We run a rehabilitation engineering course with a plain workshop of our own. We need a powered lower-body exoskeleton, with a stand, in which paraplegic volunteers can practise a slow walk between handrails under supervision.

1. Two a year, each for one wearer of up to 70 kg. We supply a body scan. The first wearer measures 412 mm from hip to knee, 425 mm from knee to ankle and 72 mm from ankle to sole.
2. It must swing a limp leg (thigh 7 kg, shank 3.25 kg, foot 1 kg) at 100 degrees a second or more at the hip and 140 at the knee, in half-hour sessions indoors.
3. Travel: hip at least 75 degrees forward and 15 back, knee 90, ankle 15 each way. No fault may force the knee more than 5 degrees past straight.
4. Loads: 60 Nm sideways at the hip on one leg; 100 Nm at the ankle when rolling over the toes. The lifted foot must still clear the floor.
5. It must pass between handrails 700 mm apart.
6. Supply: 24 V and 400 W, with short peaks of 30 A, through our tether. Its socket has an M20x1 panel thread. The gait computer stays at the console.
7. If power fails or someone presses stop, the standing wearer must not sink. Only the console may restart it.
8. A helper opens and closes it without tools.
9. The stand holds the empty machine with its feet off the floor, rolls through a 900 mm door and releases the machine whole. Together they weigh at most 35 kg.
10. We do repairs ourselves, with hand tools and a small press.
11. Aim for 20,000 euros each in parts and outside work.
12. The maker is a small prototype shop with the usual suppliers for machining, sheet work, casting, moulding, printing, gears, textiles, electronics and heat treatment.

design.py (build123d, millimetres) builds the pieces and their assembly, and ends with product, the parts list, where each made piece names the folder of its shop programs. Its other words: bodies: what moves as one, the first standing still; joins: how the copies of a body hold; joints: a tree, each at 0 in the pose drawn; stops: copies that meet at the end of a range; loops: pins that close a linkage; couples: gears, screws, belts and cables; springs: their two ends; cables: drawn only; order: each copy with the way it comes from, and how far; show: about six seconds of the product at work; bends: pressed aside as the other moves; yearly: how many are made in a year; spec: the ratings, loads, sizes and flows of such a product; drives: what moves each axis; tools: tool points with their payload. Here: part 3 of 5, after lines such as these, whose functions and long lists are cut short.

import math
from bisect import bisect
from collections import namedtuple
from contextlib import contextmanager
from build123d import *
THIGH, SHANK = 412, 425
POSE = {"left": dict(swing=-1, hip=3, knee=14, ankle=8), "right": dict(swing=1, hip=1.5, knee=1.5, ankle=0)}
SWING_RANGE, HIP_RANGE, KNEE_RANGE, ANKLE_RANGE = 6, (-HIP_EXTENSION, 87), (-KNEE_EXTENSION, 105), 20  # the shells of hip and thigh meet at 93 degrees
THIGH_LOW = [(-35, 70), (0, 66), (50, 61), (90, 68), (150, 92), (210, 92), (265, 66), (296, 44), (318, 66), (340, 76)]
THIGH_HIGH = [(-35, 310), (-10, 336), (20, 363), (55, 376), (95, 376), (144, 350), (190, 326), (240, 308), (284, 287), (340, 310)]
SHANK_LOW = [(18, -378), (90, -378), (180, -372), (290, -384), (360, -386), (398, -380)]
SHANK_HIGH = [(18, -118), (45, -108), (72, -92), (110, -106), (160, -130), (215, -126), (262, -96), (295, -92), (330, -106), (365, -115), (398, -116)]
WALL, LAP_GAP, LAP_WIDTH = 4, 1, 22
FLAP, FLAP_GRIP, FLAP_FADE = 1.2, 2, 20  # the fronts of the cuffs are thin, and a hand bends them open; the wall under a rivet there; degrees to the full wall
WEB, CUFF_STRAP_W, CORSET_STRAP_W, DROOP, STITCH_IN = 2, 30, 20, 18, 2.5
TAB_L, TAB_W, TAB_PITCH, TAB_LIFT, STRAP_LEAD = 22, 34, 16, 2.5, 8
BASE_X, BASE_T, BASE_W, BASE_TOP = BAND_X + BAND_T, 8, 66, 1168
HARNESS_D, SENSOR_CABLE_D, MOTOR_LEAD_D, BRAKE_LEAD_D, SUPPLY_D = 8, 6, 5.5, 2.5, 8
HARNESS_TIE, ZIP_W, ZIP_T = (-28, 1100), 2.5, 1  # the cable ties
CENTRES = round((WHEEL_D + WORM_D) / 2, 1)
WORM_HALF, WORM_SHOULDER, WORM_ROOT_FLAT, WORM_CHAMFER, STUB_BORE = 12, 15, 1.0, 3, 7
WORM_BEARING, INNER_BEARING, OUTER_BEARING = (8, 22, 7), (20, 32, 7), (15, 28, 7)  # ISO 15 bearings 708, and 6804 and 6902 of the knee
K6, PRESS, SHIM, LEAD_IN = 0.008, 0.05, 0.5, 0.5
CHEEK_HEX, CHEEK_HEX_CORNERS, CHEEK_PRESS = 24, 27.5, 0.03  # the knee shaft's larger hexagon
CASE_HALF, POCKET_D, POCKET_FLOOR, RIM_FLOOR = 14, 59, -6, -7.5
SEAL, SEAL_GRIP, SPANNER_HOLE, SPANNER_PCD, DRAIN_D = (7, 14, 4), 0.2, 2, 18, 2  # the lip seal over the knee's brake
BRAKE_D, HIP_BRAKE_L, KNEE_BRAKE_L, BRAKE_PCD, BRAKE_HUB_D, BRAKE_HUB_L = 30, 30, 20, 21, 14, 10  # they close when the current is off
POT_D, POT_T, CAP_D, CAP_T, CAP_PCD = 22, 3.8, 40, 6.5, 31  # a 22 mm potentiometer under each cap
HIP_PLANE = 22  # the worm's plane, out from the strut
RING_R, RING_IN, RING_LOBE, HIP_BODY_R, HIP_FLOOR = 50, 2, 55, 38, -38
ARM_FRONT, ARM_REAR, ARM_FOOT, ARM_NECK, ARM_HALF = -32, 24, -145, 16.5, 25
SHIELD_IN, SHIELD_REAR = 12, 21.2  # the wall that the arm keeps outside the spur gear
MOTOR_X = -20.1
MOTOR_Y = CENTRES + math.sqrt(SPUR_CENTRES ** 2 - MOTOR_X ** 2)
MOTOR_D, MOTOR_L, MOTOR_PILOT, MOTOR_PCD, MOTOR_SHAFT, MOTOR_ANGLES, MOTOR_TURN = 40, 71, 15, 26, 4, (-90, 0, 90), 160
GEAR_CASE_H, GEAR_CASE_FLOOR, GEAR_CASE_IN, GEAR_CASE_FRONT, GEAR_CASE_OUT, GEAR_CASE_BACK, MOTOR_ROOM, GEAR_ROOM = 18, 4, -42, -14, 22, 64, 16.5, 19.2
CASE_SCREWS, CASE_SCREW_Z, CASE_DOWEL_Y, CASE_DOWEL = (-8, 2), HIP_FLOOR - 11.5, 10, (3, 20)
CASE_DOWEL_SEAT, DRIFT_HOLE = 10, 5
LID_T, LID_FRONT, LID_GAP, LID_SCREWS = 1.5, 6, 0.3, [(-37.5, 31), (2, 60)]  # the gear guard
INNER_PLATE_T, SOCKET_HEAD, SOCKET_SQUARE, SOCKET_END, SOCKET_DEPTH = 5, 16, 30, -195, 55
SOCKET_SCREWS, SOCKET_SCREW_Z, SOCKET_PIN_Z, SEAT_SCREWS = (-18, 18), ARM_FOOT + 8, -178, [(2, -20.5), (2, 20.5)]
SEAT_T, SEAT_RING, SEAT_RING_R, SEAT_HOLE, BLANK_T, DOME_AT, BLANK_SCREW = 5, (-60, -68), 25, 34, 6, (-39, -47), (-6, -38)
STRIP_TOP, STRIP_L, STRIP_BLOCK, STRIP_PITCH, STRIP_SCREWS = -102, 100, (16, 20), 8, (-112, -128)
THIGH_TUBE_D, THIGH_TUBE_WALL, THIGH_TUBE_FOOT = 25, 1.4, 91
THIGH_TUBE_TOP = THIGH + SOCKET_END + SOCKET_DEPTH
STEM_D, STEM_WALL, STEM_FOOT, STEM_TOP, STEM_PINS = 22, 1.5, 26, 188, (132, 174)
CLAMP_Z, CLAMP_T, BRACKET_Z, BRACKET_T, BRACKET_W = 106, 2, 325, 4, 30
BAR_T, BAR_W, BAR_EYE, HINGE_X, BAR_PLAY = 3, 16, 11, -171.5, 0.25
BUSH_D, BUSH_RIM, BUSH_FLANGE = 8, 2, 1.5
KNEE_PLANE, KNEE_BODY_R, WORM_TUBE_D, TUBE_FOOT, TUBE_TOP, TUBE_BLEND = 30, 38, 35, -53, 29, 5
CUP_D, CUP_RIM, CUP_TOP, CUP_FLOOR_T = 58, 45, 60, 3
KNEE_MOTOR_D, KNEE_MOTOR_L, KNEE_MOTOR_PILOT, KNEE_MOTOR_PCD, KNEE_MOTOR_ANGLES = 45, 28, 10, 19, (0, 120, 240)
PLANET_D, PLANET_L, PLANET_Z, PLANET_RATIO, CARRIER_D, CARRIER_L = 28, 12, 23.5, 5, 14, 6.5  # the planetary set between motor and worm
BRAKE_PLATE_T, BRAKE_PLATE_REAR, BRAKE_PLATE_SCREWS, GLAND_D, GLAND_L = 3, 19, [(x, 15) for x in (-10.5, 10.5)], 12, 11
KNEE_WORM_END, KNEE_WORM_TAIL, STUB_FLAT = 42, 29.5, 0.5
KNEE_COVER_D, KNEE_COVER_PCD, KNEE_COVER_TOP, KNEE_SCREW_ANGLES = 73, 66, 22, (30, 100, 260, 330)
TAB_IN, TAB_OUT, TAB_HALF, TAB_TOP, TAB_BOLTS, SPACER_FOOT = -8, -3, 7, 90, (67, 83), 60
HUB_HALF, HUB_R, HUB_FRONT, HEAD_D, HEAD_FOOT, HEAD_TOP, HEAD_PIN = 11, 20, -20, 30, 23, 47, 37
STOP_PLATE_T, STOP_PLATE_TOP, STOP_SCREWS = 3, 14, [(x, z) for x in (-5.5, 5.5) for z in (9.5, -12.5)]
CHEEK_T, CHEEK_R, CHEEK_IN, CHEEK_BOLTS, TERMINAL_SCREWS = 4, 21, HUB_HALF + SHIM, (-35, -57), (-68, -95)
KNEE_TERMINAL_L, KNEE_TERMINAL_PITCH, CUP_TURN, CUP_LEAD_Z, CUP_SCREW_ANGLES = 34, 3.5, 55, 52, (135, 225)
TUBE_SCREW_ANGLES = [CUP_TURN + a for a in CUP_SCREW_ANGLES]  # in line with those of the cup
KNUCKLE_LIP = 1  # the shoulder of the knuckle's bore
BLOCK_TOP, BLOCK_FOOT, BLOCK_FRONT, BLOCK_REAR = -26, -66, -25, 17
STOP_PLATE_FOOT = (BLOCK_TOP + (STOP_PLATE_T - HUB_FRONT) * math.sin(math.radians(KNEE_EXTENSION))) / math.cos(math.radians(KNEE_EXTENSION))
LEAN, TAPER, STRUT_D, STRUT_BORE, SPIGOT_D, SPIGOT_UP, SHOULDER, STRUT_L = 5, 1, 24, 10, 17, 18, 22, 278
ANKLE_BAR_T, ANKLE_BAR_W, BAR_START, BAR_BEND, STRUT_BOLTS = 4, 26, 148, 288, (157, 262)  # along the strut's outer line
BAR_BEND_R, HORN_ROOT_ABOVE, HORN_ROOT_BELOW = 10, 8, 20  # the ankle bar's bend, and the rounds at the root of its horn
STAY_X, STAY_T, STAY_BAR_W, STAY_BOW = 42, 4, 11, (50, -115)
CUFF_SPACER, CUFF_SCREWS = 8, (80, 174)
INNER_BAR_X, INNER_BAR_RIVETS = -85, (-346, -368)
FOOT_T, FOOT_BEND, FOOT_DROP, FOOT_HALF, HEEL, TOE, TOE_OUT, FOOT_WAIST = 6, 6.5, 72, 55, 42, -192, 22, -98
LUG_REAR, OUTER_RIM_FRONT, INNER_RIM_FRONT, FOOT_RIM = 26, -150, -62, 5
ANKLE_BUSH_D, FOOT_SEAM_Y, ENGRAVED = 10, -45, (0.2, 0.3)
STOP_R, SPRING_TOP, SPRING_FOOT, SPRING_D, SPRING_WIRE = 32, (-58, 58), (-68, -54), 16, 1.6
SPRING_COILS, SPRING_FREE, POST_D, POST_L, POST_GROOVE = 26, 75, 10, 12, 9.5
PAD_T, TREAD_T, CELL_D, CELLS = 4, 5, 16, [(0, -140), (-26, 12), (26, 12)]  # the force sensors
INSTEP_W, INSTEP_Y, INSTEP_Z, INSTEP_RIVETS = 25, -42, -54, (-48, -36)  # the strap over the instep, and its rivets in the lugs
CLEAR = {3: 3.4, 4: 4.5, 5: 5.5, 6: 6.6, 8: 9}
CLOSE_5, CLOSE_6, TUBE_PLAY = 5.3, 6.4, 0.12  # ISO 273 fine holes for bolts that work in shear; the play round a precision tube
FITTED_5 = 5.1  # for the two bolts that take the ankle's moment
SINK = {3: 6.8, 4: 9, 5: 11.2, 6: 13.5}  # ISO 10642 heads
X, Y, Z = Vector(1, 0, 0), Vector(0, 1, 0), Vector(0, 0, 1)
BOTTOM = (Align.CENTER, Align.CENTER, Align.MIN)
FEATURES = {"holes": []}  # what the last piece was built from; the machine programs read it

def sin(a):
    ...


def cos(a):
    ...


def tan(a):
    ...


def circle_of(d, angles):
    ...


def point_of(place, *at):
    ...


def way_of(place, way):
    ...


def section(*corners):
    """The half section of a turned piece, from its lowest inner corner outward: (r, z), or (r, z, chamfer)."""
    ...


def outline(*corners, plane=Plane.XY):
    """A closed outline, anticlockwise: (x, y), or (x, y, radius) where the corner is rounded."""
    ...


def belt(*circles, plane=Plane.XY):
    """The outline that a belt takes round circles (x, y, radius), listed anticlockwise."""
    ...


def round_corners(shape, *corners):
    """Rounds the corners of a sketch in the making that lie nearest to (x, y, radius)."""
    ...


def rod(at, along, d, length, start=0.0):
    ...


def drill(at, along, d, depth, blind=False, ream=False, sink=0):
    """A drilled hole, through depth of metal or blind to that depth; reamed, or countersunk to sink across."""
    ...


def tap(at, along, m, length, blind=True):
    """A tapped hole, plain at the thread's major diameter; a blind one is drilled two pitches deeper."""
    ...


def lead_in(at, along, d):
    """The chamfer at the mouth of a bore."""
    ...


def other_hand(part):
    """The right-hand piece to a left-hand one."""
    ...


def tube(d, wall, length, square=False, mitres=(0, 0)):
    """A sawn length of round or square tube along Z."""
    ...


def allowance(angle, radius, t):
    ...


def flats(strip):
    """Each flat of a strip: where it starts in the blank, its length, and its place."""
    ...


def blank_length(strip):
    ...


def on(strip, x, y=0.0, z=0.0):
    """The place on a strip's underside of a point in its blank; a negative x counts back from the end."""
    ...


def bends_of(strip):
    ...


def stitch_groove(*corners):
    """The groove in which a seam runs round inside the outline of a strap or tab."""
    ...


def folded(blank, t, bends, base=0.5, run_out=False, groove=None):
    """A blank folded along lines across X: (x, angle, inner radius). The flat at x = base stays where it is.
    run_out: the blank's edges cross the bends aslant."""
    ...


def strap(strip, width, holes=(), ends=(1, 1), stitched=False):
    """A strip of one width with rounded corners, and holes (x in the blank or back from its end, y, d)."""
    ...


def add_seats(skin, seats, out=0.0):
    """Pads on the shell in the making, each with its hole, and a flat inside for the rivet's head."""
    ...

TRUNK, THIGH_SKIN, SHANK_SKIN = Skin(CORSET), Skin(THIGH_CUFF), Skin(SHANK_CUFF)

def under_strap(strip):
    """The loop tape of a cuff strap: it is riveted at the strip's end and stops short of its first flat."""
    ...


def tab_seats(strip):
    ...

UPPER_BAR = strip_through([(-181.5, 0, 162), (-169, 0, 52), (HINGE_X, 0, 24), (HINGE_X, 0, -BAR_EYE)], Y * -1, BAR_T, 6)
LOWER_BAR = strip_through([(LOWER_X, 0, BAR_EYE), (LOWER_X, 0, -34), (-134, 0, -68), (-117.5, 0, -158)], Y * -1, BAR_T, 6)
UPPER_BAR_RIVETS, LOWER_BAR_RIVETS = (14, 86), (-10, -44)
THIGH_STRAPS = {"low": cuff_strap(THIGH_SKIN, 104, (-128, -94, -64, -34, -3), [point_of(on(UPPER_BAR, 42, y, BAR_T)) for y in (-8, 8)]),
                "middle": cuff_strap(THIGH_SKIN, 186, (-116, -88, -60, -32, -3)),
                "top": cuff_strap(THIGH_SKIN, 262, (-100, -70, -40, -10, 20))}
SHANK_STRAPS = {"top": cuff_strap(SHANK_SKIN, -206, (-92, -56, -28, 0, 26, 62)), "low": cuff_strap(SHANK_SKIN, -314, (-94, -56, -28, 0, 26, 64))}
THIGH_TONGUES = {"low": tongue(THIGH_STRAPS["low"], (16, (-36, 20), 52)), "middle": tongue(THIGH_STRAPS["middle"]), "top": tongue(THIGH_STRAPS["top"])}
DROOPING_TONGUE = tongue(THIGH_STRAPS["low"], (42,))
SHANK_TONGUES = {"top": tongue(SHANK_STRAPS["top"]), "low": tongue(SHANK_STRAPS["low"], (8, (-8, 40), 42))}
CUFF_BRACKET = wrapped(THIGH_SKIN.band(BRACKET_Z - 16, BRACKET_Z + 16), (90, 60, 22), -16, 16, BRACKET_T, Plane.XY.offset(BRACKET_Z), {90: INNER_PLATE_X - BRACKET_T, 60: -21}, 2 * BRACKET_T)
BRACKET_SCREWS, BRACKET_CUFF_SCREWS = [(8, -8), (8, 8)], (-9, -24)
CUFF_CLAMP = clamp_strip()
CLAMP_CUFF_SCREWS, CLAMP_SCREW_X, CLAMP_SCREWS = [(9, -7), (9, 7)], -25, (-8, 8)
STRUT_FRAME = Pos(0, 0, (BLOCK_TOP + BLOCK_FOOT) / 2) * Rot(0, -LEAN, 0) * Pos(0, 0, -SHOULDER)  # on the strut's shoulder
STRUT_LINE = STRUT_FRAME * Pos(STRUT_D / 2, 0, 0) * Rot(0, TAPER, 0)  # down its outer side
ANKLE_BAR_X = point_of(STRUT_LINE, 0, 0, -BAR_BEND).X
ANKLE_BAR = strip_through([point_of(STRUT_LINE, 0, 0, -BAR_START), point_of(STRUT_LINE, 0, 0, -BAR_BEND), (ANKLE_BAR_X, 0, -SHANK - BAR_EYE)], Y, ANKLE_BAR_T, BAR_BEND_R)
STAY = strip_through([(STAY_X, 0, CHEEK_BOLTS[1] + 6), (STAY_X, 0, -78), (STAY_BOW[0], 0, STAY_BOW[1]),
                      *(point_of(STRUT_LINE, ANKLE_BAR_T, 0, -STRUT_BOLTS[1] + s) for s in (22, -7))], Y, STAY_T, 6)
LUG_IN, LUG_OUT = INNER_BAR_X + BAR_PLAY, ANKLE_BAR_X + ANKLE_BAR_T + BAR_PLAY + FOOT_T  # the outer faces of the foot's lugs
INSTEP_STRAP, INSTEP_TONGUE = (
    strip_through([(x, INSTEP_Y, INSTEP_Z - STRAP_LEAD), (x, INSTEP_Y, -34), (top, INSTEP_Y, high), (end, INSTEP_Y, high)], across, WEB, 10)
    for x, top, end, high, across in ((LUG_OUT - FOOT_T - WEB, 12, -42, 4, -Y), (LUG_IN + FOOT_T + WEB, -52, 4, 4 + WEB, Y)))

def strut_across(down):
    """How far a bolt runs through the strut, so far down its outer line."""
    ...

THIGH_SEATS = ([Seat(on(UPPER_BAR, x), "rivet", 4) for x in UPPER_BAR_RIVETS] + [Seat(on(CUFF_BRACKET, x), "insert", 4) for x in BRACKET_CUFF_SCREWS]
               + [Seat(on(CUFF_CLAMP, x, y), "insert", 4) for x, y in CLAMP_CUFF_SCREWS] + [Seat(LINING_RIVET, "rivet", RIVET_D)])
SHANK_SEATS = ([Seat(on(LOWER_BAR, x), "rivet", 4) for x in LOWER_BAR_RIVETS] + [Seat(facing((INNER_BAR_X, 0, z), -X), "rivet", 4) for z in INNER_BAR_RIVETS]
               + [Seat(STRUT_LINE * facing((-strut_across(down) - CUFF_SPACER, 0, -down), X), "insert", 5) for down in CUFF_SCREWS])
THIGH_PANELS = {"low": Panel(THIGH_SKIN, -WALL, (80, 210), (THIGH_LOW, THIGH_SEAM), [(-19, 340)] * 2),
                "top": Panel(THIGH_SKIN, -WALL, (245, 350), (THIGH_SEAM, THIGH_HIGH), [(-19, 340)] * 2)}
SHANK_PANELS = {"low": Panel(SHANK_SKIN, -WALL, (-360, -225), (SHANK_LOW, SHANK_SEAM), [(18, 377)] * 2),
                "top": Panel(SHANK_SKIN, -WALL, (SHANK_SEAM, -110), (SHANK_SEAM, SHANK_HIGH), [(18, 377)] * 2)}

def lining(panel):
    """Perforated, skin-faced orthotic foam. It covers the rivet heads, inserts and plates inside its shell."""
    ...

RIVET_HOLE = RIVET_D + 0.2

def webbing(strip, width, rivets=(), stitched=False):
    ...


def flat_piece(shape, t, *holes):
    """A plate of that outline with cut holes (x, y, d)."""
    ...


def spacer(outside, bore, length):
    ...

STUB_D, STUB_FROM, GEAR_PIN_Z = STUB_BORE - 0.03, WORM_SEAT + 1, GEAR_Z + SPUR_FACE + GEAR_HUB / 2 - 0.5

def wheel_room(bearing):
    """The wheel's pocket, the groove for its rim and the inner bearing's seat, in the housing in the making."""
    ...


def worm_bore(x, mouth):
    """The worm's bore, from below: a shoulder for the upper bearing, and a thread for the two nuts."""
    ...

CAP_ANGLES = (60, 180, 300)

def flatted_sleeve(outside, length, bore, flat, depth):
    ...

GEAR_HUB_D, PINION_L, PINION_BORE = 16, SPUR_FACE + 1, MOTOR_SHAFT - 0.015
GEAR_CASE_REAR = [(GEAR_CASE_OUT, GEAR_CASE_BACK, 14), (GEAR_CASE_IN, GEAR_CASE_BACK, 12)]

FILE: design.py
def make_gear_case_left():
    """Bridges arm and inner plate under the worm; the motor hangs from its floor. Origin in the worm's plane, on its top face."""
    with BuildPart() as case:
        extrude(outline((GEAR_CASE_IN, GEAR_CASE_FRONT, 2), (RING_IN, GEAR_CASE_FRONT), (RING_IN, ARM_REAR + 2.2, 2.1), (SHIELD_IN, ARM_REAR + 2.2, 6.5),
                        (GEAR_CASE_OUT, ARM_REAR - 0.5, 1), *GEAR_CASE_REAR), -GEAR_CASE_H)
        with BuildSketch():
            add(belt((MOTOR_X, MOTOR_Y, MOTOR_ROOM), (0, CENTRES, GEAR_ROOM)))
        extrude(amount=GEAR_CASE_FLOOR - GEAR_CASE_H, mode=Mode.SUBTRACT)
        floor = GEAR_CASE_FLOOR - GEAR_CASE_H
        drill((MOTOR_X, MOTOR_Y, floor), -Z, MOTOR_PILOT, GEAR_CASE_FLOOR, ream=True)
        for x, y in circle_of(MOTOR_PCD, [MOTOR_TURN + a for a in MOTOR_ANGLES]):
            drill((MOTOR_X + x, MOTOR_Y + y, floor), -Z, CLEAR[3], GEAR_CASE_FLOOR)
        for y in CASE_SCREWS:
            tap((RING_IN, y, CASE_SCREW_Z - HIP_FLOOR), -X, 4, 10)
            tap((GEAR_CASE_IN, y, CASE_SCREW_Z - HIP_FLOOR), X, 4, 9)
        drill((RING_IN, CASE_DOWEL_Y, CASE_SCREW_Z - HIP_FLOOR), -X, CASE_DOWEL[0] + 0.02, CASE_DOWEL_SEAT, ream=True)  # a slip fit on the dowel, which sets the gears' centres
        drill((GEAR_CASE_IN, CASE_DOWEL_Y, CASE_SCREW_Z - HIP_FLOOR), X, DRIFT_HOLE, RING_IN - GEAR_CASE_IN - CASE_DOWEL_SEAT, blind=True)  # a drift drives it back through here, and the case comes off
        for x, y in LID_SCREWS:
            tap((x, y, 0), -Z, 3, 6)
    return case.part


def make_gear_case_right():
    return other_hand(make_gear_case_left())


def make_gear_guard():
    """Slides round the housing from behind, and covers the part of the gear room that this leaves open."""
    side, short = CASE_HALF + LID_GAP, ARM_REAR + 4
    shape = outline((GEAR_CASE_IN, LID_FRONT, 2), (-side, LID_FRONT, 2), (-side, CENTRES + side), (side, CENTRES + side), (side, short, 1), (GEAR_CASE_OUT, short, 2), *GEAR_CASE_REAR)
    return flat_piece(shape, LID_T, *[(x, y, CLEAR[3]) for x, y in LID_SCREWS])


def make_hip_motor():
    """The brake is the narrower part at its far end."""
    pilot, bore = MOTOR_PILOT / 2 - 0.02, MOTOR_SHAFT / 2 + 1.05
    with BuildPart() as motor:
        revolve(section((0, -MOTOR_L - HIP_BRAKE_L), (BRAKE_D / 2, -MOTOR_L - HIP_BRAKE_L, 1), (BRAKE_D / 2, -MOTOR_L), (MOTOR_D / 2, -MOTOR_L, 1), (MOTOR_D / 2, 0, 0.5),
                        (pilot, 0), (pilot, 2, 0.3), (bore, 2), (bore, -30), (0, -30)), Axis.Z)
        add([rod((x, y, 0), -Z, 3, 6) for x, y in circle_of(MOTOR_PCD, MOTOR_ANGLES)], mode=Mode.SUBTRACT)
    return motor.part


def make_hip_motor_shaft():
    """Stepped down for the pinion, which is pressed up to the shoulder."""
    r, end = MOTOR_SHAFT / 2, GEAR_CASE_H - 1
    with BuildPart() as shaft:
        revolve(section((0, -29.9), (r + 1, -29.9), (r + 1, end - PINION_L), (r, end - PINION_L), (r, end, 0.3), (0, end)), Axis.Z)
    return shaft.part


def make_inner_plate():
    top, foot = HIP_FLOOR - 2, ARM_FOOT
    shape = outline((-28, foot, 3), (ARM_HALF, foot, 3), (ARM_HALF + 5, top, 6), (-12, top, 4), (-28, -66, 8))
    with BuildPart() as plate:
        add(flat_piece(shape, INNER_PLATE_T, *[(x, SOCKET_SCREW_Z, CLEAR[5]) for x in SOCKET_SCREWS]))
        for x in CASE_SCREWS:
            drill((x, CASE_SCREW_Z, INNER_PLATE_T), -Z, CLEAR[4], INNER_PLATE_T)
        for x, y in BRACKET_SCREWS:
            at = point_of(on(CUFF_BRACKET, x, y))
            tap((at.Y, at.Z - THIGH, INNER_PLATE_T), -Z, 4, INNER_PLATE_T, blind=False)
    return plate.part


def make_strut_socket():
    """Origin on the strut's axis, under its head."""
    inner, outer, foot = HIP_PLANE + GEAR_CASE_IN, HIP_PLANE + RING_IN, SOCKET_END - ARM_FOOT
    with BuildPart() as socket:
        extrude(outline((inner, -ARM_HALF, 1), (outer, -ARM_HALF, 1), (outer, ARM_HALF, 1), (inner, ARM_HALF, 1)), SOCKET_HEAD)
        with BuildSketch():
            RectangleRounded(SOCKET_SQUARE, SOCKET_SQUARE, 6)
        extrude(amount=foot)
        add(rod((0, 0, foot), Z, THIGH_TUBE_D + TUBE_PLAY, SOCKET_DEPTH), mode=Mode.SUBTRACT)
        lead_in((0, 0, foot), Z, THIGH_TUBE_D + TUBE_PLAY)
        for y in SOCKET_SCREWS:
            tap((outer, y, SOCKET_SCREW_Z - ARM_FOOT), -X, 5, 10)
            tap((inner, y, SOCKET_SCREW_Z - ARM_FOOT), X, 5, 9)
        for x, y in SEAT_SCREWS:
            tap((x, y, 0), Z, 4, 9)
        drill((0, -SOCKET_SQUARE / 2, SOCKET_PIN_Z - ARM_FOOT), Y, CLOSE_5, SOCKET_SQUARE)
    return socket.part


def make_seat_plate():
    """The level plate that points forward, with the open seat for a second motor."""
    (x, y), r = SEAT_RING, SEAT_RING_R
    with BuildPart() as plate:
        with BuildSketch() as plan:
            add(outline((20, 27, 4), (-20, 27, 4), (-20, -5, 8), (x - r * 0.6, y + r * 0.8), (x + r * 0.6, y - r * 0.8), (20, -33, 10)))
            with Locations(SEAT_RING):
                Circle(r)
                Circle(SEAT_HOLE / 2, mode=Mode.SUBTRACT)
            RectangleRounded(SOCKET_SQUARE + 0.4, SOCKET_SQUARE + 0.4, 6, mode=Mode.SUBTRACT)
        extrude(plan.sketch, SEAT_T, dir=Z)
        for at in (*SEAT_SCREWS, DOME_AT):
            drill((*at, SEAT_T), -Z, CLEAR[4], SEAT_T)
        tap((*BLANK_SCREW, SEAT_T), -Z, 4, SEAT_T, blind=False)
    return plate.part


def make_bearer_plate():
    with BuildPart() as plate:
        extrude(belt((*DOME_AT, 18), (*BLANK_SCREW, 8)), BLANK_T)
        for at in (DOME_AT, BLANK_SCREW):
            drill((*at, BLANK_T), -Z, CLEAR[4], BLANK_T)
    return plate.part


def make_dome():
    with BuildPart() as dome:
        with BuildSketch(Plane.XZ) as half:
            with BuildLine():
                Polyline((0, 12), (0, 0), (14, 0), (14, 4))
                Line((0, 12), (3, 12))
                RadiusArc((3, 12), (14, 4), 13)
            make_face()
        revolve(axis=Axis.Z)
        FEATURES["section"] = half.sketch
        tap((0, 0, 0), Z, 4, 7)
    return dome.part


def terminal_block(length, wide, high, screws, poles, pitch, tiers, counterbore):
    """Lies along Y; screw wells in front and a row of wire holes for each tier in each side. Its own screws pass beside the poles."""
    d = min(3, 0.7 * pitch)
    with BuildPart() as block:
        with BuildSketch():
            RectangleRounded(wide, length, 1.5)
        extrude(amount=high)
        tools = [rod((0, y, 0), Z, across, high, start) for y in screws for across, start in ((CLEAR[3], 0), (6, high - counterbore)) if start < high]
        for y, side in [((k - (poles - 1) / 2) * pitch, side) for k in range(poles) for side in (1, -1)]:
            tools += [rod((side * wide / 2, y, high * (tier + 0.5) / tiers), X * -side, d, 2) for tier in range(tiers)]
            tools += [rod((side * wide * (0.36 - 0.23 * tier), y, high), -Z, d, 1.5) for tier in range(tiers)]
        add(tools, mode=Mode.SUBTRACT)
    return block.part


def make_terminal_strip():
    return terminal_block(STRIP_L, *STRIP_BLOCK, [z - STRIP_TOP + STRIP_L / 2 for z in STRIP_SCREWS], 12, STRIP_PITCH, 2, 6)


def make_knee_terminal():
    middle = sum(TERMINAL_SCREWS) / 2
    return terminal_block(KNEE_TERMINAL_L, 14, 6, [z - middle for z in TERMINAL_SCREWS], 6, KNEE_TERMINAL_PITCH, 1, 0)


# ================================================================ thigh
def make_thigh_tube():
    r = THIGH_TUBE_D / 2
    with BuildPart() as piece:
        add(tube(THIGH_TUBE_D, THIGH_TUBE_WALL, THIGH_TUBE_TOP - THIGH_TUBE_FOOT))
        for z in (THIGH + SOCKET_PIN_Z, STEM_PINS[0]):
            drill((0, -r, z - THIGH_TUBE_FOOT), Y, CLOSE_5, 2 * r)
        drill((r, 0, STEM_PINS[1] - THIGH_TUBE_FOOT), -X, CLOSE_5, 2 * r)
    return piece.part


def make_knee_stem():
    """The inner tube of the thigh strut; both tubes are drilled at the wearer's length."""
    r = STEM_D / 2
    with BuildPart() as piece:
        add(tube(STEM_D, STEM_WALL, STEM_TOP - STEM_FOOT))
        for z in (HEAD_PIN, STEM_PINS[0]):
            drill((0, -r, z - STEM_FOOT), Y, CLOSE_5, 2 * r)
        for z in (*TAB_BOLTS, STEM_PINS[1]):
            drill((r, 0, z - STEM_FOOT), -X, CLOSE_5, 2 * r)
    return piece.part


def make_cuff_bracket():
    with BuildPart() as bracket:
        add(strap(CUFF_BRACKET, BRACKET_W, [(x, y, CLEAR[4]) for x, y in BRACKET_SCREWS] + [(x, 0, CLEAR[4]) for x in BRACKET_CUFF_SCREWS], (2, 2)))
    return bracket.part


def make_cuff_clamp():
    legs = flats(CUFF_CLAMP)
    screws = [start + abs(CLAMP_SCREW_X - place.position.X) for start, _, place in (legs[1], legs[-1])]
    with BuildPart() as clamp:
        add(strap(CUFF_CLAMP, BRACKET_W, [(x, y, CLEAR[4]) for x, y in CLAMP_CUFF_SCREWS + [(x, y) for x in screws for y in CLAMP_SCREWS]], (2, 2)))
    return clamp.part


def eased(value, start, end):
    share = min(max((value - start) / (end - start), 0), 1)
    return share * share * (3 - 2 * share)


def cuff(skin, low, high, under, back, seats):
    """A stiff back, between the two turns that back(z) gives, and two thin flaps that lap each other in front and open for the limb.
    under: the two turns between which one flap dives beneath the other."""
    def wall(turn, z):
        first, last = back(z)
        return FLAP + (WALL - FLAP) * eased(turn, first - FLAP_FADE, first) * eased(turn, last + FLAP_FADE, last)
    with BuildPart() as shell:
        add(skin.shell(low, high, lambda turn: -(FLAP + LAP_GAP) * eased(turn, *under), wall=wall, step=5))
        add_seats(skin, seats)
    return shell.part


def thigh_cuff(tabs):
    return cuff(THIGH_SKIN, THIGH_LOW, THIGH_HIGH, (288, 322), lambda z: (58 - z / 6.5, 284), THIGH_SEATS + [s for pair in tabs for s in pair])


def make_thigh_cuff_left():
    return thigh_cuff([pair for s in THIGH_STRAPS.values() for pair in tab_seats(s)])


def make_thigh_cuff_right():
    return other_hand(thigh_cuff([pair for s in THIGH_STRAPS.values() for pair in tab_seats(s)][:-1]))


def make_shank_cuff_left():
    return cuff(SHANK_SKIN, SHANK_LOW, SHANK_HIGH, (62, 40), lambda z: (62, 296), SHANK_SEATS + [s for strip in SHANK_STRAPS.values() for pair in tab_seats(strip) for s in pair])


def make_shank_cuff_right():
    return other_hand(make_shank_cuff_left())


def make_thigh_lining_low_left():
    return lining(THIGH_PANELS["low"])


def make_thigh_lining_low_right():
    return other_hand(make_thigh_lining_low_left())


def make_thigh_lining_top_left():
    return lining(THIGH_PANELS["top"])


def make_thigh_lining_top_right():
    return other_hand(make_thigh_lining_top_left())


def make_shank_lining_low_left():
    return lining(SHANK_PANELS["low"])


def make_shank_lining_low_right():
    return other_hand(make_shank_lining_low_left())


def make_shank_lining_top_left():
    return lining(SHANK_PANELS["top"])


def make_shank_lining_top_right():
    return other_hand(make_shank_lining_top_left())


def cuff_webbing(strip):
    return webbing(under_strap(strip), CUFF_STRAP_W, [(-STRAP_LEAD, s * TAB_PITCH / 2) for s in (1, -1)])


def tongue_webbing(strip):
    return webbing(strip, CUFF_STRAP_W, [(STRAP_LEAD, s * TAB_PITCH / 2) for s in (1, -1)], stitched=True)


def make_thigh_strap_low():
    return cuff_webbing(THIGH_STRAPS["low"])


def make_thigh_strap_middle():
    return cuff_webbing(THIGH_STRAPS["middle"])


def make_thigh_strap_top():
    return cuff_webbing(THIGH_STRAPS["top"])


def make_shank_strap_top():
    return cuff_webbing(SHANK_STRAPS["top"])


def make_shank_strap_low():
    return cuff_webbing(SHANK_STRAPS["low"])


def make_thigh_tongue_low_right():
    return tongue_webbing(THIGH_TONGUES["low"])


def make_thigh_tongue_low_left():
    length, half = blank_length(DROOPING_TONGUE), CUFF_STRAP_W / 2
    level, cut = flats(DROOPING_TONGUE)[-1][0] + 4, CUFF_STRAP_W * sin(DROOP)
    droop = (length - level) * tan(DROOP)
    corners = (0, -half, 1), (level, -half, 20), (length - cut, cut * tan(DROOP) - droop - half, 1), (length, half - droop, 1), (level, half, 20), (0, half, 1)
    with BuildSketch() as blank:
        add(outline(*corners))
        with Locations(*[(STRAP_LEAD, s * TAB_PITCH / 2) for s in (1, -1)]):
            Circle(RIVET_HOLE / 2, mode=Mode.SUBTRACT)
    with BuildPart() as piece:
        add(folded(blank.sketch, WEB, bends_of(DROOPING_TONGUE), groove=stitch_groove(*corners)))
    return piece.part


def make_thigh_tongue_middle():
    return tongue_webbing(THIGH_TONGUES["middle"])


def make_thigh_tongue_top():
    return tongue_webbing(THIGH_TONGUES["top"])


def make_shank_tongue_top():
    return tongue_webbing(SHANK_TONGUES["top"])


def make_shank_tongue_low():
    return tongue_webbing(SHANK_TONGUES["low"])

def hinge_bar(strip, eye, rivets, bore, ream):
    """A bar of the inner knee hinge, with a round eye at eye along its blank."""
    length = blank_length(strip)
    with BuildSketch() as blank:
        with Locations((length / 2, 0)):
            SlotOverall(length - 0.4, BAR_W)
        with Locations((eye % length, 0)):
            Circle(BAR_EYE)
        with Locations(*[(x % length, 0) for x in rivets]):
            Circle(2.1, mode=Mode.SUBTRACT)
    with BuildPart() as bar:
        add(folded(blank.sketch, BAR_T, bends_of(strip)))
        place = on(strip._replace(place=Location()), eye, 0, BAR_T)
        drill(place.position, way_of(place, -Z), bore, BAR_T, ream=ream)
    return bar.part


def make_upper_knee_bar():
    return hinge_bar(UPPER_BAR, -BAR_EYE, UPPER_BAR_RIVETS, CLOSE_5, False)


def make_lower_knee_bar():
    return hinge_bar(LOWER_BAR, BAR_EYE, LOWER_BAR_RIVETS, BUSH_D, True)


BUSH_L, ANKLE_BUSH_L = BAR_T + 2 * BAR_PLAY, FOOT_T + 2 * BAR_PLAY


def flanged_bush(d, length, bore):
    """Bolted to one bar; the other turns on it under its flange."""
    r, flange = d / 2 - 0.025, d / 2 + BUSH_RIM
    with BuildPart() as bush:
        revolve(section((bore / 2, 0), (r, 0, 0.3), (r, length), (flange, length), (flange, length + BUSH_FLANGE, 0.3), (bore / 2, length + BUSH_FLANGE)), Axis.Z)
    return bush.part


def make_pivot_bush():
    return flanged_bush(BUSH_D, BUSH_L, CLOSE_5)


def make_ankle_bush():
    return flanged_bush(ANKLE_BUSH_D, ANKLE_BUSH_L, CLOSE_6)


# ================================================================ knee
CUP_FLOOR = PLANET_Z + PLANET_L + CUP_FLOOR_T
TUBE_LOCK_Z, CUP_LOCK_Z, LOCK_DIMPLE = PLANET_Z + 2.5, PLANET_Z + PLANET_L - 3, 1


def make_knee_housing_left():
    """The wheel case, the upright worm tube ahead of it, and the tab that takes the torque to the thigh."""
    r, front = WORM_TUBE_D / 2, -CENTRES
    with BuildPart() as housing:
        with BuildSketch():
            add(belt((0, 0, KNEE_BODY_R), (front + r, TUBE_FOOT + 2, 2)))
            add(outline((front, TUBE_FOOT), (front + r, TUBE_FOOT), (front + r, TUBE_TOP), (front, TUBE_TOP)))
            add(outline((-60, TUBE_FOOT), (front, TUBE_FOOT), (front, TUBE_TOP), (front + r + 1.5, TUBE_TOP, 5.5), (front + r + 14, CUP_RIM), (-60, CUP_RIM)), mode=Mode.SUBTRACT)
        extrude(amount=CASE_HALF, both=True)
        with BuildSketch(Plane.XZ.offset(-TUBE_TOP)) as plan:
            with Locations((front, 0)):
                Circle(r)
                Rectangle(r - 2, 2 * CASE_HALF, align=(Align.MIN, Align.CENTER))
            round_corners(plan, *[(front + 10.5, s * CASE_HALF, TUBE_BLEND) for s in (1, -1)])
        extrude(amount=TUBE_TOP - TUBE_FOOT)
        with BuildSketch(Plane.XY.offset(TAB_IN)) as tab:
            Circle(KNEE_BODY_R)
            add(outline((-12, 0), (40, 0), (40, 40), (-12, 40)), mode=Mode.INTERSECT)
            add(outline((-TAB_HALF, 20), (30, 20), (11, 62, 12), (11, TAB_TOP, 4), (-TAB_HALF, TAB_TOP, 4)))
            round_corners(tab, (-TAB_HALF, 37, 6), (27, 27, 10))
        extrude(amount=TAB_OUT - TAB_IN)
        add(rod((0, 0, CASE_HALF), Z, KNEE_COVER_D + 1, r), mode=Mode.SUBTRACT)
        wheel_room(INNER_BEARING)
        worm_bore(front, -TUBE_FOOT)
        for y, way, d, depth in ((TUBE_TOP, -Y, PLANET_D, TUBE_TOP - PLANET_Z), (TUBE_FOOT, Y, BRAKE_D, KNEE_BRAKE_L + 0.5)):
            add(rod((front, y, 0), way, d, depth), mode=Mode.SUBTRACT)
            lead_in((front, y, 0), way, d)
        for side, rear in circle_of(2, TUBE_SCREW_ANGLES):
            tap((front + r * rear, TUBE_LOCK_Z, r * side), Vector(-rear, 0, -side), 3, r - PLANET_D / 2 + 0.5, blind=False)
        drill((front, TUBE_FOOT + KNEE_BRAKE_L - 0.5, -r), Z, DRAIN_D, r - BRAKE_D / 2)  # what passes the seal drains off the brake's rim here, and shows
        for side, rear in BRAKE_PLATE_SCREWS:
            tap((front + rear, TUBE_FOOT, side), Y, 3, 7)
        for x, y in circle_of(KNEE_COVER_PCD, KNEE_SCREW_ANGLES):
            tap((x, y, CASE_HALF), -Z, 3, 7)
        for y in TAB_BOLTS:
            drill((0, y, TAB_OUT), -Z, CLOSE_5, TAB_OUT - TAB_IN)
    return housing.part


def make_knee_housing_right():
    return other_hand(make_knee_housing_left())


def make_motor_cup():
    """Stands on the worm tube, centred by the ring of the planetary set; set screws in the ring's dimples take the torque. z from the knee's axis."""
    room, ceiling = KNEE_MOTOR_D / 2 + 1, CUP_FLOOR - CUP_FLOOR_T
    with BuildPart() as cup:
        revolve(section((KNEE_MOTOR_PILOT / 2, ceiling), (PLANET_D / 2, ceiling), (PLANET_D / 2, TUBE_TOP, LEAD_IN), (WORM_TUBE_D / 2, TUBE_TOP), (CUP_D / 2, CUP_RIM), (CUP_D / 2, CUP_TOP, 0.5),
                        (room + 2, CUP_TOP, 0.5), (room + 2, CUP_RIM), (room - 0.8, CUP_FLOOR), (KNEE_MOTOR_PILOT / 2, CUP_FLOOR, 0.3)), Axis.Z)
        for x, y in circle_of(KNEE_MOTOR_PCD, KNEE_MOTOR_ANGLES):
            drill((x, y, ceiling), Z, CLEAR[3], CUP_FLOOR_T, sink=SINK[3])
        for way in map(Vector, circle_of(2, CUP_SCREW_ANGLES)):
            tap(way * 21.2 + Z * CUP_LOCK_Z, -way, 3, 21.7 - PLANET_D / 2, blind=False)
        drill((CUP_D / 2, 0, CUP_LEAD_Z), -X, MOTOR_LEAD_D + 1, 5, sink=8)  # for the motor's lead
    return cup.part


def make_knee_motor():
    """Origin on its face."""
    pilot, bore = KNEE_MOTOR_PILOT / 2 - 0.02, MOTOR_SHAFT / 2 + 0.05
    with BuildPart() as motor:
        revolve(section((bore, -2), (pilot, -2, 0.3), (pilot, 0), (KNEE_MOTOR_D / 2, 0, 0.5), (KNEE_MOTOR_D / 2, KNEE_MOTOR_L, 1.5), (0, KNEE_MOTOR_L), (0, 20), (bore, 20)), Axis.Z)
        add([rod((x, y, 0), Z, 3, 4.5) for x, y in circle_of(KNEE_MOTOR_PCD, KNEE_MOTOR_ANGLES)], mode=Mode.SUBTRACT)
    return motor.part


def make_knee_motor_shaft():
    out = CUP_FLOOR - PLANET_Z - CARRIER_L - 0.7
    with BuildPart() as shaft:
        revolve(section((0, -out), (MOTOR_SHAFT / 2, -out, 0.3), (MOTOR_SHAFT / 2, 19.9), (0, 19.9)), Axis.Z)
        with Locations((MOTOR_SHAFT / 2 - STUB_FLAT, 0, -out)):
            Box(2, MOTOR_SHAFT, out - CUP_FLOOR_T + 0.5, align=(Align.MIN, Align.CENTER, Align.MIN), mode=Mode.SUBTRACT)
    return shaft.part


def make_planetary_ring():
    """The case of the set, with its planets."""
    r, bore = PLANET_D / 2 - 0.02, CARRIER_D / 2 + 0.05
    with BuildPart() as case:
        revolve(section((bore, 0), (r, 0, 0.3), (r, PLANET_L, 0.3), (bore, PLANET_L)), Axis.Z)
        add([rod(way * (r - LOCK_DIMPLE) + Z * (z - PLANET_Z), way, 3.05, 2) for way in map(Vector, circle_of(2, CUP_SCREW_ANGLES)) for z in (TUBE_LOCK_Z, CUP_LOCK_Z)], mode=Mode.SUBTRACT)
    return case.part


def make_planetary_carrier():
    return flatted_sleeve(CARRIER_D, CARRIER_L, STUB_BORE, STUB_D / 2 - STUB_FLAT + 0.01, CARRIER_L)


def make_planetary_sun():
    return flatted_sleeve(CARRIER_D, PLANET_L - CARRIER_L - 0.3, MOTOR_SHAFT + 0.02, MOTOR_SHAFT / 2 - STUB_FLAT + 0.01, PLANET_L)


def make_knee_brake():
    """Origin on its underside; its lead leaves by the black gland under the worm tube."""
    r, hub = BRAKE_D / 2 - 0.05, KNEE_BRAKE_L - BRAKE_HUB_L - 0.2
    with BuildPart() as brake:
        revolve(section((0, -GLAND_L), (GLAND_D / 2, -GLAND_L, 2), (GLAND_D / 2, 0), (r, 0), (r, KNEE_BRAKE_L, 0.5), (BRAKE_HUB_D / 2 + 0.05, KNEE_BRAKE_L), (BRAKE_HUB_D / 2 + 0.05, hub), (0, hub)), Axis.Z)
        add([rod((x, y, 0), Z, 3, 5) for x, y in circle_of(BRAKE_PCD, (0, 180))], mode=Mode.SUBTRACT)
    return brake.part


def make_knee_brake_hub():
    return flatted_sleeve(BRAKE_HUB_D, BRAKE_HUB_L, STUB_BORE, STUB_D / 2 - STUB_FLAT + 0.01, BRAKE_HUB_L)


def make_brake_plate():
    """Closes the foot of the worm tube and holds the brake against turning; y points to the rear."""
    shape = belt((0, 0, WORM_TUBE_D / 2), *[(x * (CASE_HALF - 3), BRAKE_PLATE_REAR - 3, 3) for x in (1, -1)])
    return flat_piece(shape, BRAKE_PLATE_T, (0, 0, GLAND_D + 0.3), *[(x, y, CLEAR[3]) for x, y in BRAKE_PLATE_SCREWS + circle_of(BRAKE_PCD, (0, 180))])


def make_knuckle():
    """The hub at the foot of the thigh strut. The shank block lies down on the flat behind it one degree past the knee's full bend."""
    bent = KNEE_RANGE[1] + 1
    flat = [((-BLOCK_TOP - 1) * sin(bent) + along * cos(bent), (BLOCK_TOP + 1) * cos(bent) + along * sin(bent), 1) for along in (6, 15.5)]
    with BuildPart() as knuckle:
        with BuildSketch():
            add(belt((0, 0, HUB_R), *flat, (HEAD_D / 2, HEAD_FOOT, 1), (-HEAD_D / 2 - 1, HEAD_FOOT, 1), (HUB_FRONT + 1, STOP_PLATE_TOP + 2, 1), (HUB_FRONT + 1, -15, 1)))
            split(bisect_by=Plane.XZ.offset(-HEAD_FOOT))
        extrude(amount=HUB_HALF, both=True)
        add(rod((0, HEAD_FOOT, 0), Y, HEAD_D, HEAD_TOP - HEAD_FOOT))
        add([rod((0, STEM_FOOT, 0), Y, STEM_D + TUBE_PLAY, HEAD_TOP), rod((0, 0, KNUCKLE_LIP - HUB_HALF), Z, OUTER_BEARING[1], 2 * HUB_HALF),
             rod((0, 0, -HUB_HALF), Z, OUTER_BEARING[1] - 3, 2 * HUB_HALF)], mode=Mode.SUBTRACT)
        lead_in((0, 0, HUB_HALF), -Z, OUTER_BEARING[1])
        lead_in((0, HEAD_TOP, 0), -Y, STEM_D + TUBE_PLAY)
        drill((-HEAD_D / 2, HEAD_PIN, 0), X, CLOSE_5, HEAD_D)
        for z, y in STOP_SCREWS:
            tap((HUB_FRONT, y, z), X, 3, 4)
    return knuckle.part


def make_bearing_spacer():
    """Bonded in against the first bearing, it is the shoulder for the second."""
    return spacer(OUTER_BEARING[1] - 0.05, OUTER_BEARING[1] - 3, 2 * (HUB_HALF - OUTER_BEARING[2]) - KNUCKLE_LIP)


def make_stop_plate():
    """The top of the shank block meets its lower edge, and ends the knee's extension; each 0.4 mm off that edge gives a degree more."""
    with BuildPart() as plate:
        extrude(outline((-HUB_HALF + 0.5, STOP_PLATE_FOOT, 1), (HUB_HALF - 0.5, STOP_PLATE_FOOT, 1), (HUB_HALF - 0.5, STOP_PLATE_TOP + 1, 1), (-HUB_HALF + 0.5, STOP_PLATE_TOP + 1, 1)), STOP_PLATE_T)
        for x, y in STOP_SCREWS:
            drill((x, y, STOP_PLATE_T), -Z, CLEAR[3], STOP_PLATE_T, sink=SINK[3])
    return plate.part


def make_tab_spacer():
    """Sits on the stem with a saddle."""
    out = KNEE_PLANE + TAB_IN
    with BuildPart() as block:
        with BuildSketch():
            add(outline((6, -TAB_HALF), (out, -TAB_HALF, 2), (out, TAB_HALF, 2), (6, TAB_HALF)))
            Circle(STEM_D / 2, mode=Mode.SUBTRACT)
        extrude(amount=TAB_TOP - SPACER_FOOT)
        for z in TAB_BOLTS:
            drill((out, 0, z - SPACER_FOOT), -X, CLOSE_5, out - 6)
    return block.part


def make_outer_cheek():
    """Pressed onto the shaft's hexagon up to the collar, it takes the knee's torque to the shank without lash: 130 MPa on the flats at 40 Nm, 270 under the wearer on a locked, bent knee."""
    with BuildPart() as cheek:
        with BuildSketch():
            add(belt((0, 0, CHEEK_R), (0, CHEEK_BOLTS[1], 9)))
            RegularPolygon((CHEEK_HEX - CHEEK_PRESS) / 2, 6, major_radius=False, mode=Mode.SUBTRACT)
        extrude(amount=CHEEK_T)
        drill((0, CHEEK_BOLTS[0], CHEEK_T), -Z, CLOSE_5, CHEEK_T, sink=SINK[5])
        drill((0, CHEEK_BOLTS[1], CHEEK_T), -Z, CLOSE_5, CHEEK_T)
    return cheek.part


def make_inner_cheek():
    with BuildPart() as cheek:
        extrude(belt((0, 0, CHEEK_R), (0, TERMINAL_SCREWS[1], 7)), CHEEK_T)
        drill((0, 0, CHEEK_T), -Z, OUTER_BEARING[0] + 0.05, CHEEK_T, ream=True)
        for y in CHEEK_BOLTS:
            drill((0, y, CHEEK_T), -Z, CLOSE_5, CHEEK_T)
        for x, y in [(0, y) for y in TERMINAL_SCREWS] + [(rear, up) for up, rear in circle_of(CAP_PCD, CAP_ANGLES)]:
            tap((x, y, CHEEK_T), -Z, 3, CHEEK_T, blind=False)
    return cheek.part


def make_shank_block():
    """Holds the shank strut at its outward lean, and reaches forward under the stop plate; origin in the middle of its bore."""
    half, tall = CHEEK_IN, BLOCK_TOP - BLOCK_FOOT
    with BuildPart() as block:
        with BuildSketch() as plan:
            add(outline((-half, BLOCK_FRONT), (half, BLOCK_FRONT), (half, BLOCK_REAR), (-half, BLOCK_REAR)))
            chamfer(plan.vertices(), 5)
        extrude(amount=tall / 2, both=True)
        down = Vector(sin(LEAN), 0, -cos(LEAN))
        drill(down * -(tall / 2 + 1), down, SPIGOT_D, tall + 2, ream=True)
        for z in CHEEK_BOLTS:
            drill((half, 0, z - BLOCK_TOP + tall / 2), -X, CLOSE_5, 2 * half)
    return block.part


# ================================================================ shank and foot
def make_shank_strut():
    """Origin on its shoulder; it tapers toward the ankle."""
    spigot, top = SPIGOT_D / 2 - 0.02, SHOULDER + SPIGOT_UP
    with BuildPart() as strut:
        revolve(section((STRUT_BORE / 2, -STRUT_L), (STRUT_D / 2 - STRUT_L * tan(TAPER), -STRUT_L, 0.5), (STRUT_D / 2, 0), (spigot, 0), (spigot, top, 0.8), (STRUT_BORE / 2, top)), Axis.Z)
        own = STRUT_FRAME.inverse()
        for z in CHEEK_BOLTS:
            drill(point_of(own, CHEEK_IN, 0, z), way_of(own, -X), CLOSE_5, 2 * CHEEK_IN)
        for down in sorted({*STRUT_BOLTS, *CUFF_SCREWS}):
            drill(point_of(own * STRUT_LINE, 0, 0, -down), way_of(own * STRUT_LINE, -X), FITTED_5 if down in STRUT_BOLTS else CLOSE_5, strut_across(down))
    return strut.part


def make_ankle_bar_left():
    """Two bolts with lock nuts hold it on the strut, 950 N each at 100 Nm; the cuff's screw only passes through. Its horn carries the top of the toe spring.
    The blank's y points to the rear."""
    length, half = blank_length(ANKLE_BAR), ANKLE_BAR_W / 2
    pivot, widest, (ahead, up) = length - BAR_EYE, STRUT_BOLTS[1] - BAR_START, SPRING_TOP
    with BuildSketch() as blank:
        add(belt((9, 0, 9), (widest, 0, half)))
        with Locations(((widest + length - half) / 2, 0)):
            SlotCenterToCenter(length - half - widest, ANKLE_BAR_W)
        add(belt((pivot - up, ahead, 6), (pivot - up + 14, -2, 8)))
        round_corners(blank, (pivot - up, -half, HORN_ROOT_ABOVE), (pivot - STOP_R, -half, HORN_ROOT_BELOW))
        with Locations((CUFF_SCREWS[1] - BAR_START, 0)):
            Circle(CLEAR[5] / 2, mode=Mode.SUBTRACT)
    with BuildPart() as bar:
        add(folded(blank.sketch, ANKLE_BAR_T, bends_of(ANKLE_BAR)))
        own = ANKLE_BAR._replace(place=Location())
        for x, d in [(down - BAR_START, FITTED_5) for down in STRUT_BOLTS] + [(pivot, CLOSE_6), (pivot - STOP_R, CLOSE_6)]:
            drill(point_of(on(own, x, 0, ANKLE_BAR_T)), way_of(on(own, x), -Z), d, ANKLE_BAR_T)
        tap(point_of(on(own, pivot - up, ahead, ANKLE_BAR_T)), way_of(on(own, pivot), -Z), 4, ANKLE_BAR_T, blind=False)
    return bar.part


def make_ankle_bar_right():
    return other_hand(make_ankle_bar_left())


def make_stay():
    """The slim bent rod that braces the shank from the knee to the ankle bar."""
    with BuildPart() as stay:
        add(strap(STAY, STAY_BAR_W, [(6, 0, CLEAR[5]), (-7, 0, CLEAR[5])], (5, 5)))
    return stay.part


def make_stay_spacer():
    return spacer(9, CLEAR[5], STAY_X - CHEEK_IN - CHEEK_T)


def make_cuff_spacer():
    return spacer(11, CLEAR[5], CUFF_SPACER)


def make_inner_ankle_bar():
    with BuildPart() as bar:
        add(flat_piece(belt((0, 0, 10), (0, SHANK + INNER_BAR_RIVETS[0], 8)), BAR_T, *[(0, SHANK + z, 4.2) for z in INNER_BAR_RIVETS]))
        drill((0, 0, BAR_T), -Z, CLOSE_6, BAR_T)
    return bar.part


FOOT_MIDDLE, LUG_HALF = (LUG_IN + LUG_OUT) / 2, (LUG_OUT - LUG_IN) / 2
FOOT_SEAM_HALF = FOOT_HALF - 4  # the line across the plate


def foot_outline(more, toe):
    """The sole toes out from the lugs forward."""
    half = FOOT_HALF + more
    return outline((TOE_OUT - half, TOE - more, toe[1]), (TOE_OUT + half, TOE - more, toe[0]), (half, FOOT_WAIST, 60), (half, HEEL + more, 14), (-half, HEEL + more, 14), (-half, FOOT_WAIST, 60))


def make_foot_plate_left():
    """Folded soft, then hardened. Origin under the plate, below the ankle. The outer lug's slot ends the ankle's range, with the wearer's weight on the toes too; its nose holds the spring.
    That lug goes on past the ball of the foot as a rim, which carries the toes; both rims run out into the sole without a corner."""
    flat = LUG_HALF - FOOT_T - FOOT_BEND
    root = flat + allowance(90, FOOT_BEND, FOOT_T)
    pivot, rim = root + FOOT_DROP - FOOT_BEND, root + FOOT_RIM
    spring_y, spring_x, fan = SPRING_FOOT[0], pivot + SPRING_FOOT[1], STOP_R * sin(ANKLE_RANGE) + 14
    with BuildSketch() as blank:
        add(outline((TOE_OUT - FOOT_HALF, TOE, 38), (flat - 14, TOE, 30), (rim, OUTER_RIM_FRONT, 15), (spring_x + 9, spring_y - 10, 30), (spring_x + 14, -42, 20), (pivot - 8, -22, 30),
                    (pivot + STOP_R + 12, -fan, 12), (pivot + STOP_R + 12, fan, 12), (pivot - 8, 22, 30), (rim, LUG_REAR, 10), (flat - 6, HEEL, 14),
                    (6 - flat, HEEL, 14), (-rim, LUG_REAR, 10), (-pivot - 13, 12, 10), (-pivot - 13, -9, 8), (-rim, INNER_RIM_FRONT, 15)))
        with Locations((pivot, 0)):
            SlotArc(Edge.make_circle(STOP_R, start_angle=-ANKLE_RANGE + 0.4, end_angle=ANKLE_RANGE - 0.4), ANKLE_BUSH_D + 0.4, mode=Mode.SUBTRACT)
    with BuildPart() as plate:
        add(folded(blank.sketch, FOOT_T, [(side * (flat + root) / 2, 90, FOOT_BEND) for side in (-1, 1)], 0, run_out=True))
        with Locations((0, FOOT_SEAM_Y, FOOT_T)):
            Box(2 * FOOT_SEAM_HALF, *ENGRAVED, align=(Align.CENTER, Align.CENTER, Align.MAX), mode=Mode.SUBTRACT)
        for side in (1, -1):
            drill((side * LUG_HALF, 0, FOOT_DROP + FOOT_T), X * -side, ANKLE_BUSH_D, FOOT_T, ream=True)
        drill((LUG_HALF, spring_y, FOOT_DROP + FOOT_T + SPRING_FOOT[1]), -X, CLEAR[4], FOOT_T)
        for side in (1, -1):
            for y in INSTEP_RIVETS:
                drill((side * LUG_HALF, y, FOOT_DROP + FOOT_T + INSTEP_Z), X * -side, RIVET_HOLE, FOOT_T)
    return plate.part


def make_foot_plate_right():
    return other_hand(make_foot_plate_left())


def make_sole_pad_left():
    """Soft layer with a window for each force sensor and a way for their leads."""
    with BuildPart() as pad:
        with BuildSketch():
            add(foot_outline(1, (30, 24)))
            with Locations(*CELLS):
                Circle(CELL_D / 2 + 2, mode=Mode.SUBTRACT)
            add(belt((*CELLS[0], 2), (*CELLS[2], 2)), mode=Mode.SUBTRACT)
            with Locations((CELLS[1][0], CELLS[1][1])):
                Rectangle(2 * FOOT_HALF, 5, align=(Align.MIN, Align.CENTER), mode=Mode.SUBTRACT)
        extrude(amount=PAD_T)
    return pad.part


def make_sole_pad_right():
    return other_hand(make_sole_pad_left())


def make_tread_left():
    return flat_piece(foot_outline(1, (30, 24)), TREAD_T)


def make_tread_right():
    return other_hand(make_tread_left())


def instep_webbing(strip):
    return webbing(strip, INSTEP_W, [(STRAP_LEAD, y - INSTEP_Y) for y in INSTEP_RIVETS])


def make_instep_strap():
    return instep_webbing(INSTEP_STRAP)


def make_instep_tongue():
    return instep_webbing(INSTEP_TONGUE)


def make_force_sensor():
    return ring(0, CELL_D, PAD_T)


def make_spring_post():
    """The spring's hook lies in its groove."""
    r, low, high = POST_D / 2, POST_GROOVE - 1.5, POST_GROOVE + 1.5
    with BuildPart() as post:
        revolve(section((CLEAR[4] / 2, 0), (r, 0, 0.3), (r, low), (r - 1.25, low), (r - 1.25, high), (r, high), (r, POST_L, 0.3), (CLEAR[4] / 2, POST_L)), Axis.Z)
    return post.part


def spring_ends(side):
    return Vector(ANKLE_BAR_X + ANKLE_BAR_T + POST_GROOVE, *SPRING_TOP), point_of(Rot(-POSE[side]["ankle"], 0, 0), LUG_OUT + POST_GROOVE, *SPRING_FOOT)


def spring_length(side):
    top, foot = spring_ends(side)
    return (top - foot).length - POST_D - 0.3


def make_toe_spring_left():
    """It pulls 23 N with the sole level, 1.4 Nm against the 1.1 Nm of plate and foot, so the toes rise in the swing."""
    return ring(SPRING_D - 2 * SPRING_WIRE, SPRING_D, spring_length("left"))


def make_toe_spring_right():
    return ring(SPRING_D - 2 * SPRING_WIRE, SPRING_D, spring_length("right"))


# ================================================================ cable ties
def cable_tie(inside, head):
    """A band drawn tight round an outline; head: where its lock lies."""
    with BuildPart() as tie:
        with BuildSketch():
            offset(inside, ZIP_T)
            with Locations(head):
                Rectangle(4, 4)
            add(inside, mode=Mode.SUBTRACT)
        extrude(amount=ZIP_W / 2, both=True)
    return tie.part


def lead_on(strut_d, d, angle):
    """The section of a lead that lies on a strut."""
    return *circle_of(strut_d + d, [angle])[0], d / 2


THIGH_TIE_Z, SHANK_TIE_DOWN = 152, 125
THIGH_LEADS = [lead_on(THIGH_TUBE_D, d, angle) for d, angle in ((BRAKE_LEAD_D, -40), (MOTOR_LEAD_D, -20), (3, 0), (4, 16))]
SHANK_TIE_D = STRUT_D - (2 * SHANK_TIE_DOWN - ZIP_W) * tan(TAPER)
SHANK_LEAD = lead_on(SHANK_TIE_D, 3, 0)
HARNESSES = [(BASE_W / 2 + HARNESS_D / 2, 0, HARNESS_D / 2), (BASE_W / 2 + HARNESS_D + SENSOR_CABLE_D / 2, 0, SENSOR_CABLE_D / 2)]


def make_thigh_cable_tie():
    return cable_tie(belt((0, 0, THIGH_TUBE_D / 2), *THIGH_LEADS[:2], THIGH_LEADS[3]), (-THIGH_TUBE_D / 2 - 1.5, 0))


def make_shank_cable_tie():
    return cable_tie(belt((0, 0, SHANK_TIE_D / 2), SHANK_LEAD), (-SHANK_TIE_D / 2 - 1.5, 0))


def make_harness_cable_tie():
    """Through the hole in the hip base's edge, and round both harnesses; X points forward."""
    hole, side, front = -HARNESS_TIE[0] + 1.55, max(HARNESS_D, BASE_T) / 2 + 0.1, HARNESSES[1][0] + SENSOR_CABLE_D / 2
    return cable_tie(outline((hole, -side, 0.2), (front, -side, 2), (front, side, 2), (hole, side, 0.2)), (front + 1.5, 0))


# ================================================================ standard parts
def ring(bore, outside, width):
    with BuildPart() as piece:
        Cylinder(outside / 2, width, align=BOTTOM)
        if bore:
            Cylinder(bore / 2, width, align=BOTTOM, mode=Mode.SUBTRACT)
    return piece.part


HEADS = {"ISO4762": {3: (5.5, 3, 2.5), 4: (7, 4, 3), 5: (8.5, 5, 4), 6: (10, 6, 5)}, "ISO7380": {3: (5.7, 1.65, 2), 4: (7.6, 2.2, 2.5), 5: (9.5, 2.75, 3), 6: (10.5, 3.3, 4)},
         "ISO10642": {3: (6.72, 1.86, 2), 4: (8.96, 2.48, 2.5), 5: (11.2, 3.1, 3), 6: (13.44, 3.72, 4)}, "ISO4026": {3: (3, 0, 1.5), 4: (4, 0, 2), 6: (6, 0, 3)}}  # across, high, key
NUTS = {"ISO4032": {3: (5.5, 2.4), 4: (7, 3.2)}, "ISO4035": {4: (7, 2)}, "ISO7040": {5: (8, 4.7, 6.2), 6: (10, 5.2, 7), 8: (13, 6.8, 9.2)}}  # across flats, high, with collar


def screw_body(standard, m, length):
    (across, high, key), r = HEADS[standard][m], m / 2
    top = high if standard in ("ISO4762", "ISO7380") else 0
    head = {"ISO4762": [(r, 0), (across / 2, 0), (across / 2, high, m / 12), (0, high)],
            "ISO7380": [(r, 0), (across / 2, 0), (across / 2, 0.15 * high), (0.45 * across, 0.4 * high), (0.34 * across, 0.75 * high), (0.21 * across, high), (0, high)],
            "ISO10642": [(r, -high), (across / 2, 0), (0, 0)], "ISO4026": [(r, 0), (0, 0)]}[standard]
    with BuildPart() as screw:
        revolve(section((0, -length), (r, -length, m / 9), *head), Axis.Z)
        with BuildSketch(Plane.XY.offset(top)):
            RegularPolygon(key / 2, 6, major_radius=False)
        extrude(amount=-min(0.45 * m, 0.7 * high or m), mode=Mode.SUBTRACT)
    return screw.part


def nut_body(m, across, high, collar=0):
    with BuildPart() as nut:
        with BuildSketch():
            RegularPolygon(across / 2, 6, major_radius=False)
        extrude(amount=high)
        revolve(section((m / 2, 0), (across / 2, 0), (0.6 * across, 0.08 * across), (0.6 * across, high - 0.08 * across), (across / 2, high), (m / 2, high)), Axis.Z, mode=Mode.INTERSECT)
        if collar:
            revolve(section((m / 2, high), (0.47 * across, high), (0.4 * across, collar), (m / 2, collar)), Axis.Z)
    return nut.part


def rivet_body(d, grip):
    r, head, high = d / 2, 0.875 * d, 0.6 * d
    with BuildPart() as rivet:
        with BuildSketch(Plane.XZ):
            with BuildLine():
                Polyline((head, 0), (r, 0), (r, -grip), (head, -grip))
                RadiusArc((head, -grip), (0, -grip - high), (head ** 2 + high ** 2) / 2 / high)
                Line((0, -grip - high), (0, high))
                RadiusArc((0, high), (head, 0), (head ** 2 + high ** 2) / 2 / high)
            make_face()
        revolve(axis=Axis.Z)
    return rivet.part


def insert_body(m, length):
    with BuildPart() as insert:
        revolve(section((m / 2, -length), (m / 2 + 0.5, -length), (m / 2 + 0.5, 0), (m / 2, 0)), Axis.Z)
    return insert.part


def bearing_ring(bore, outside, width, outer):
    middle = bore + 0.32 * (outside - bore)
    return ring(middle + 0.4, outside, width) if outer else ring(bore, middle, width)


def worm_bearing_ring(outer):
    bore, outside, width = WORM_BEARING
    land, gap = 6.2 + 1.9 * outer, 0.03 * outer
    race = [(land, 0), (land, width / 2 - 1.5 - gap), (9 + gap, width / 2 - 1.5 - gap), (9 + gap, width / 2 + 1.5 + gap), (land, width / 2 + 1.5 + gap), (land, width)]
    with BuildPart() as piece:
        revolve(section(*([(outside / 2, 0), (outside / 2, width), *race[::-1]] if outer else [(bore / 2, 0), *race, (bore / 2, width)])), Axis.Z)
    return piece.part


def o_ring_body(bore, cord):
    with BuildPart() as o_ring:
        Torus((bore + cord) / 2, cord / 2)
    return o_ring.part
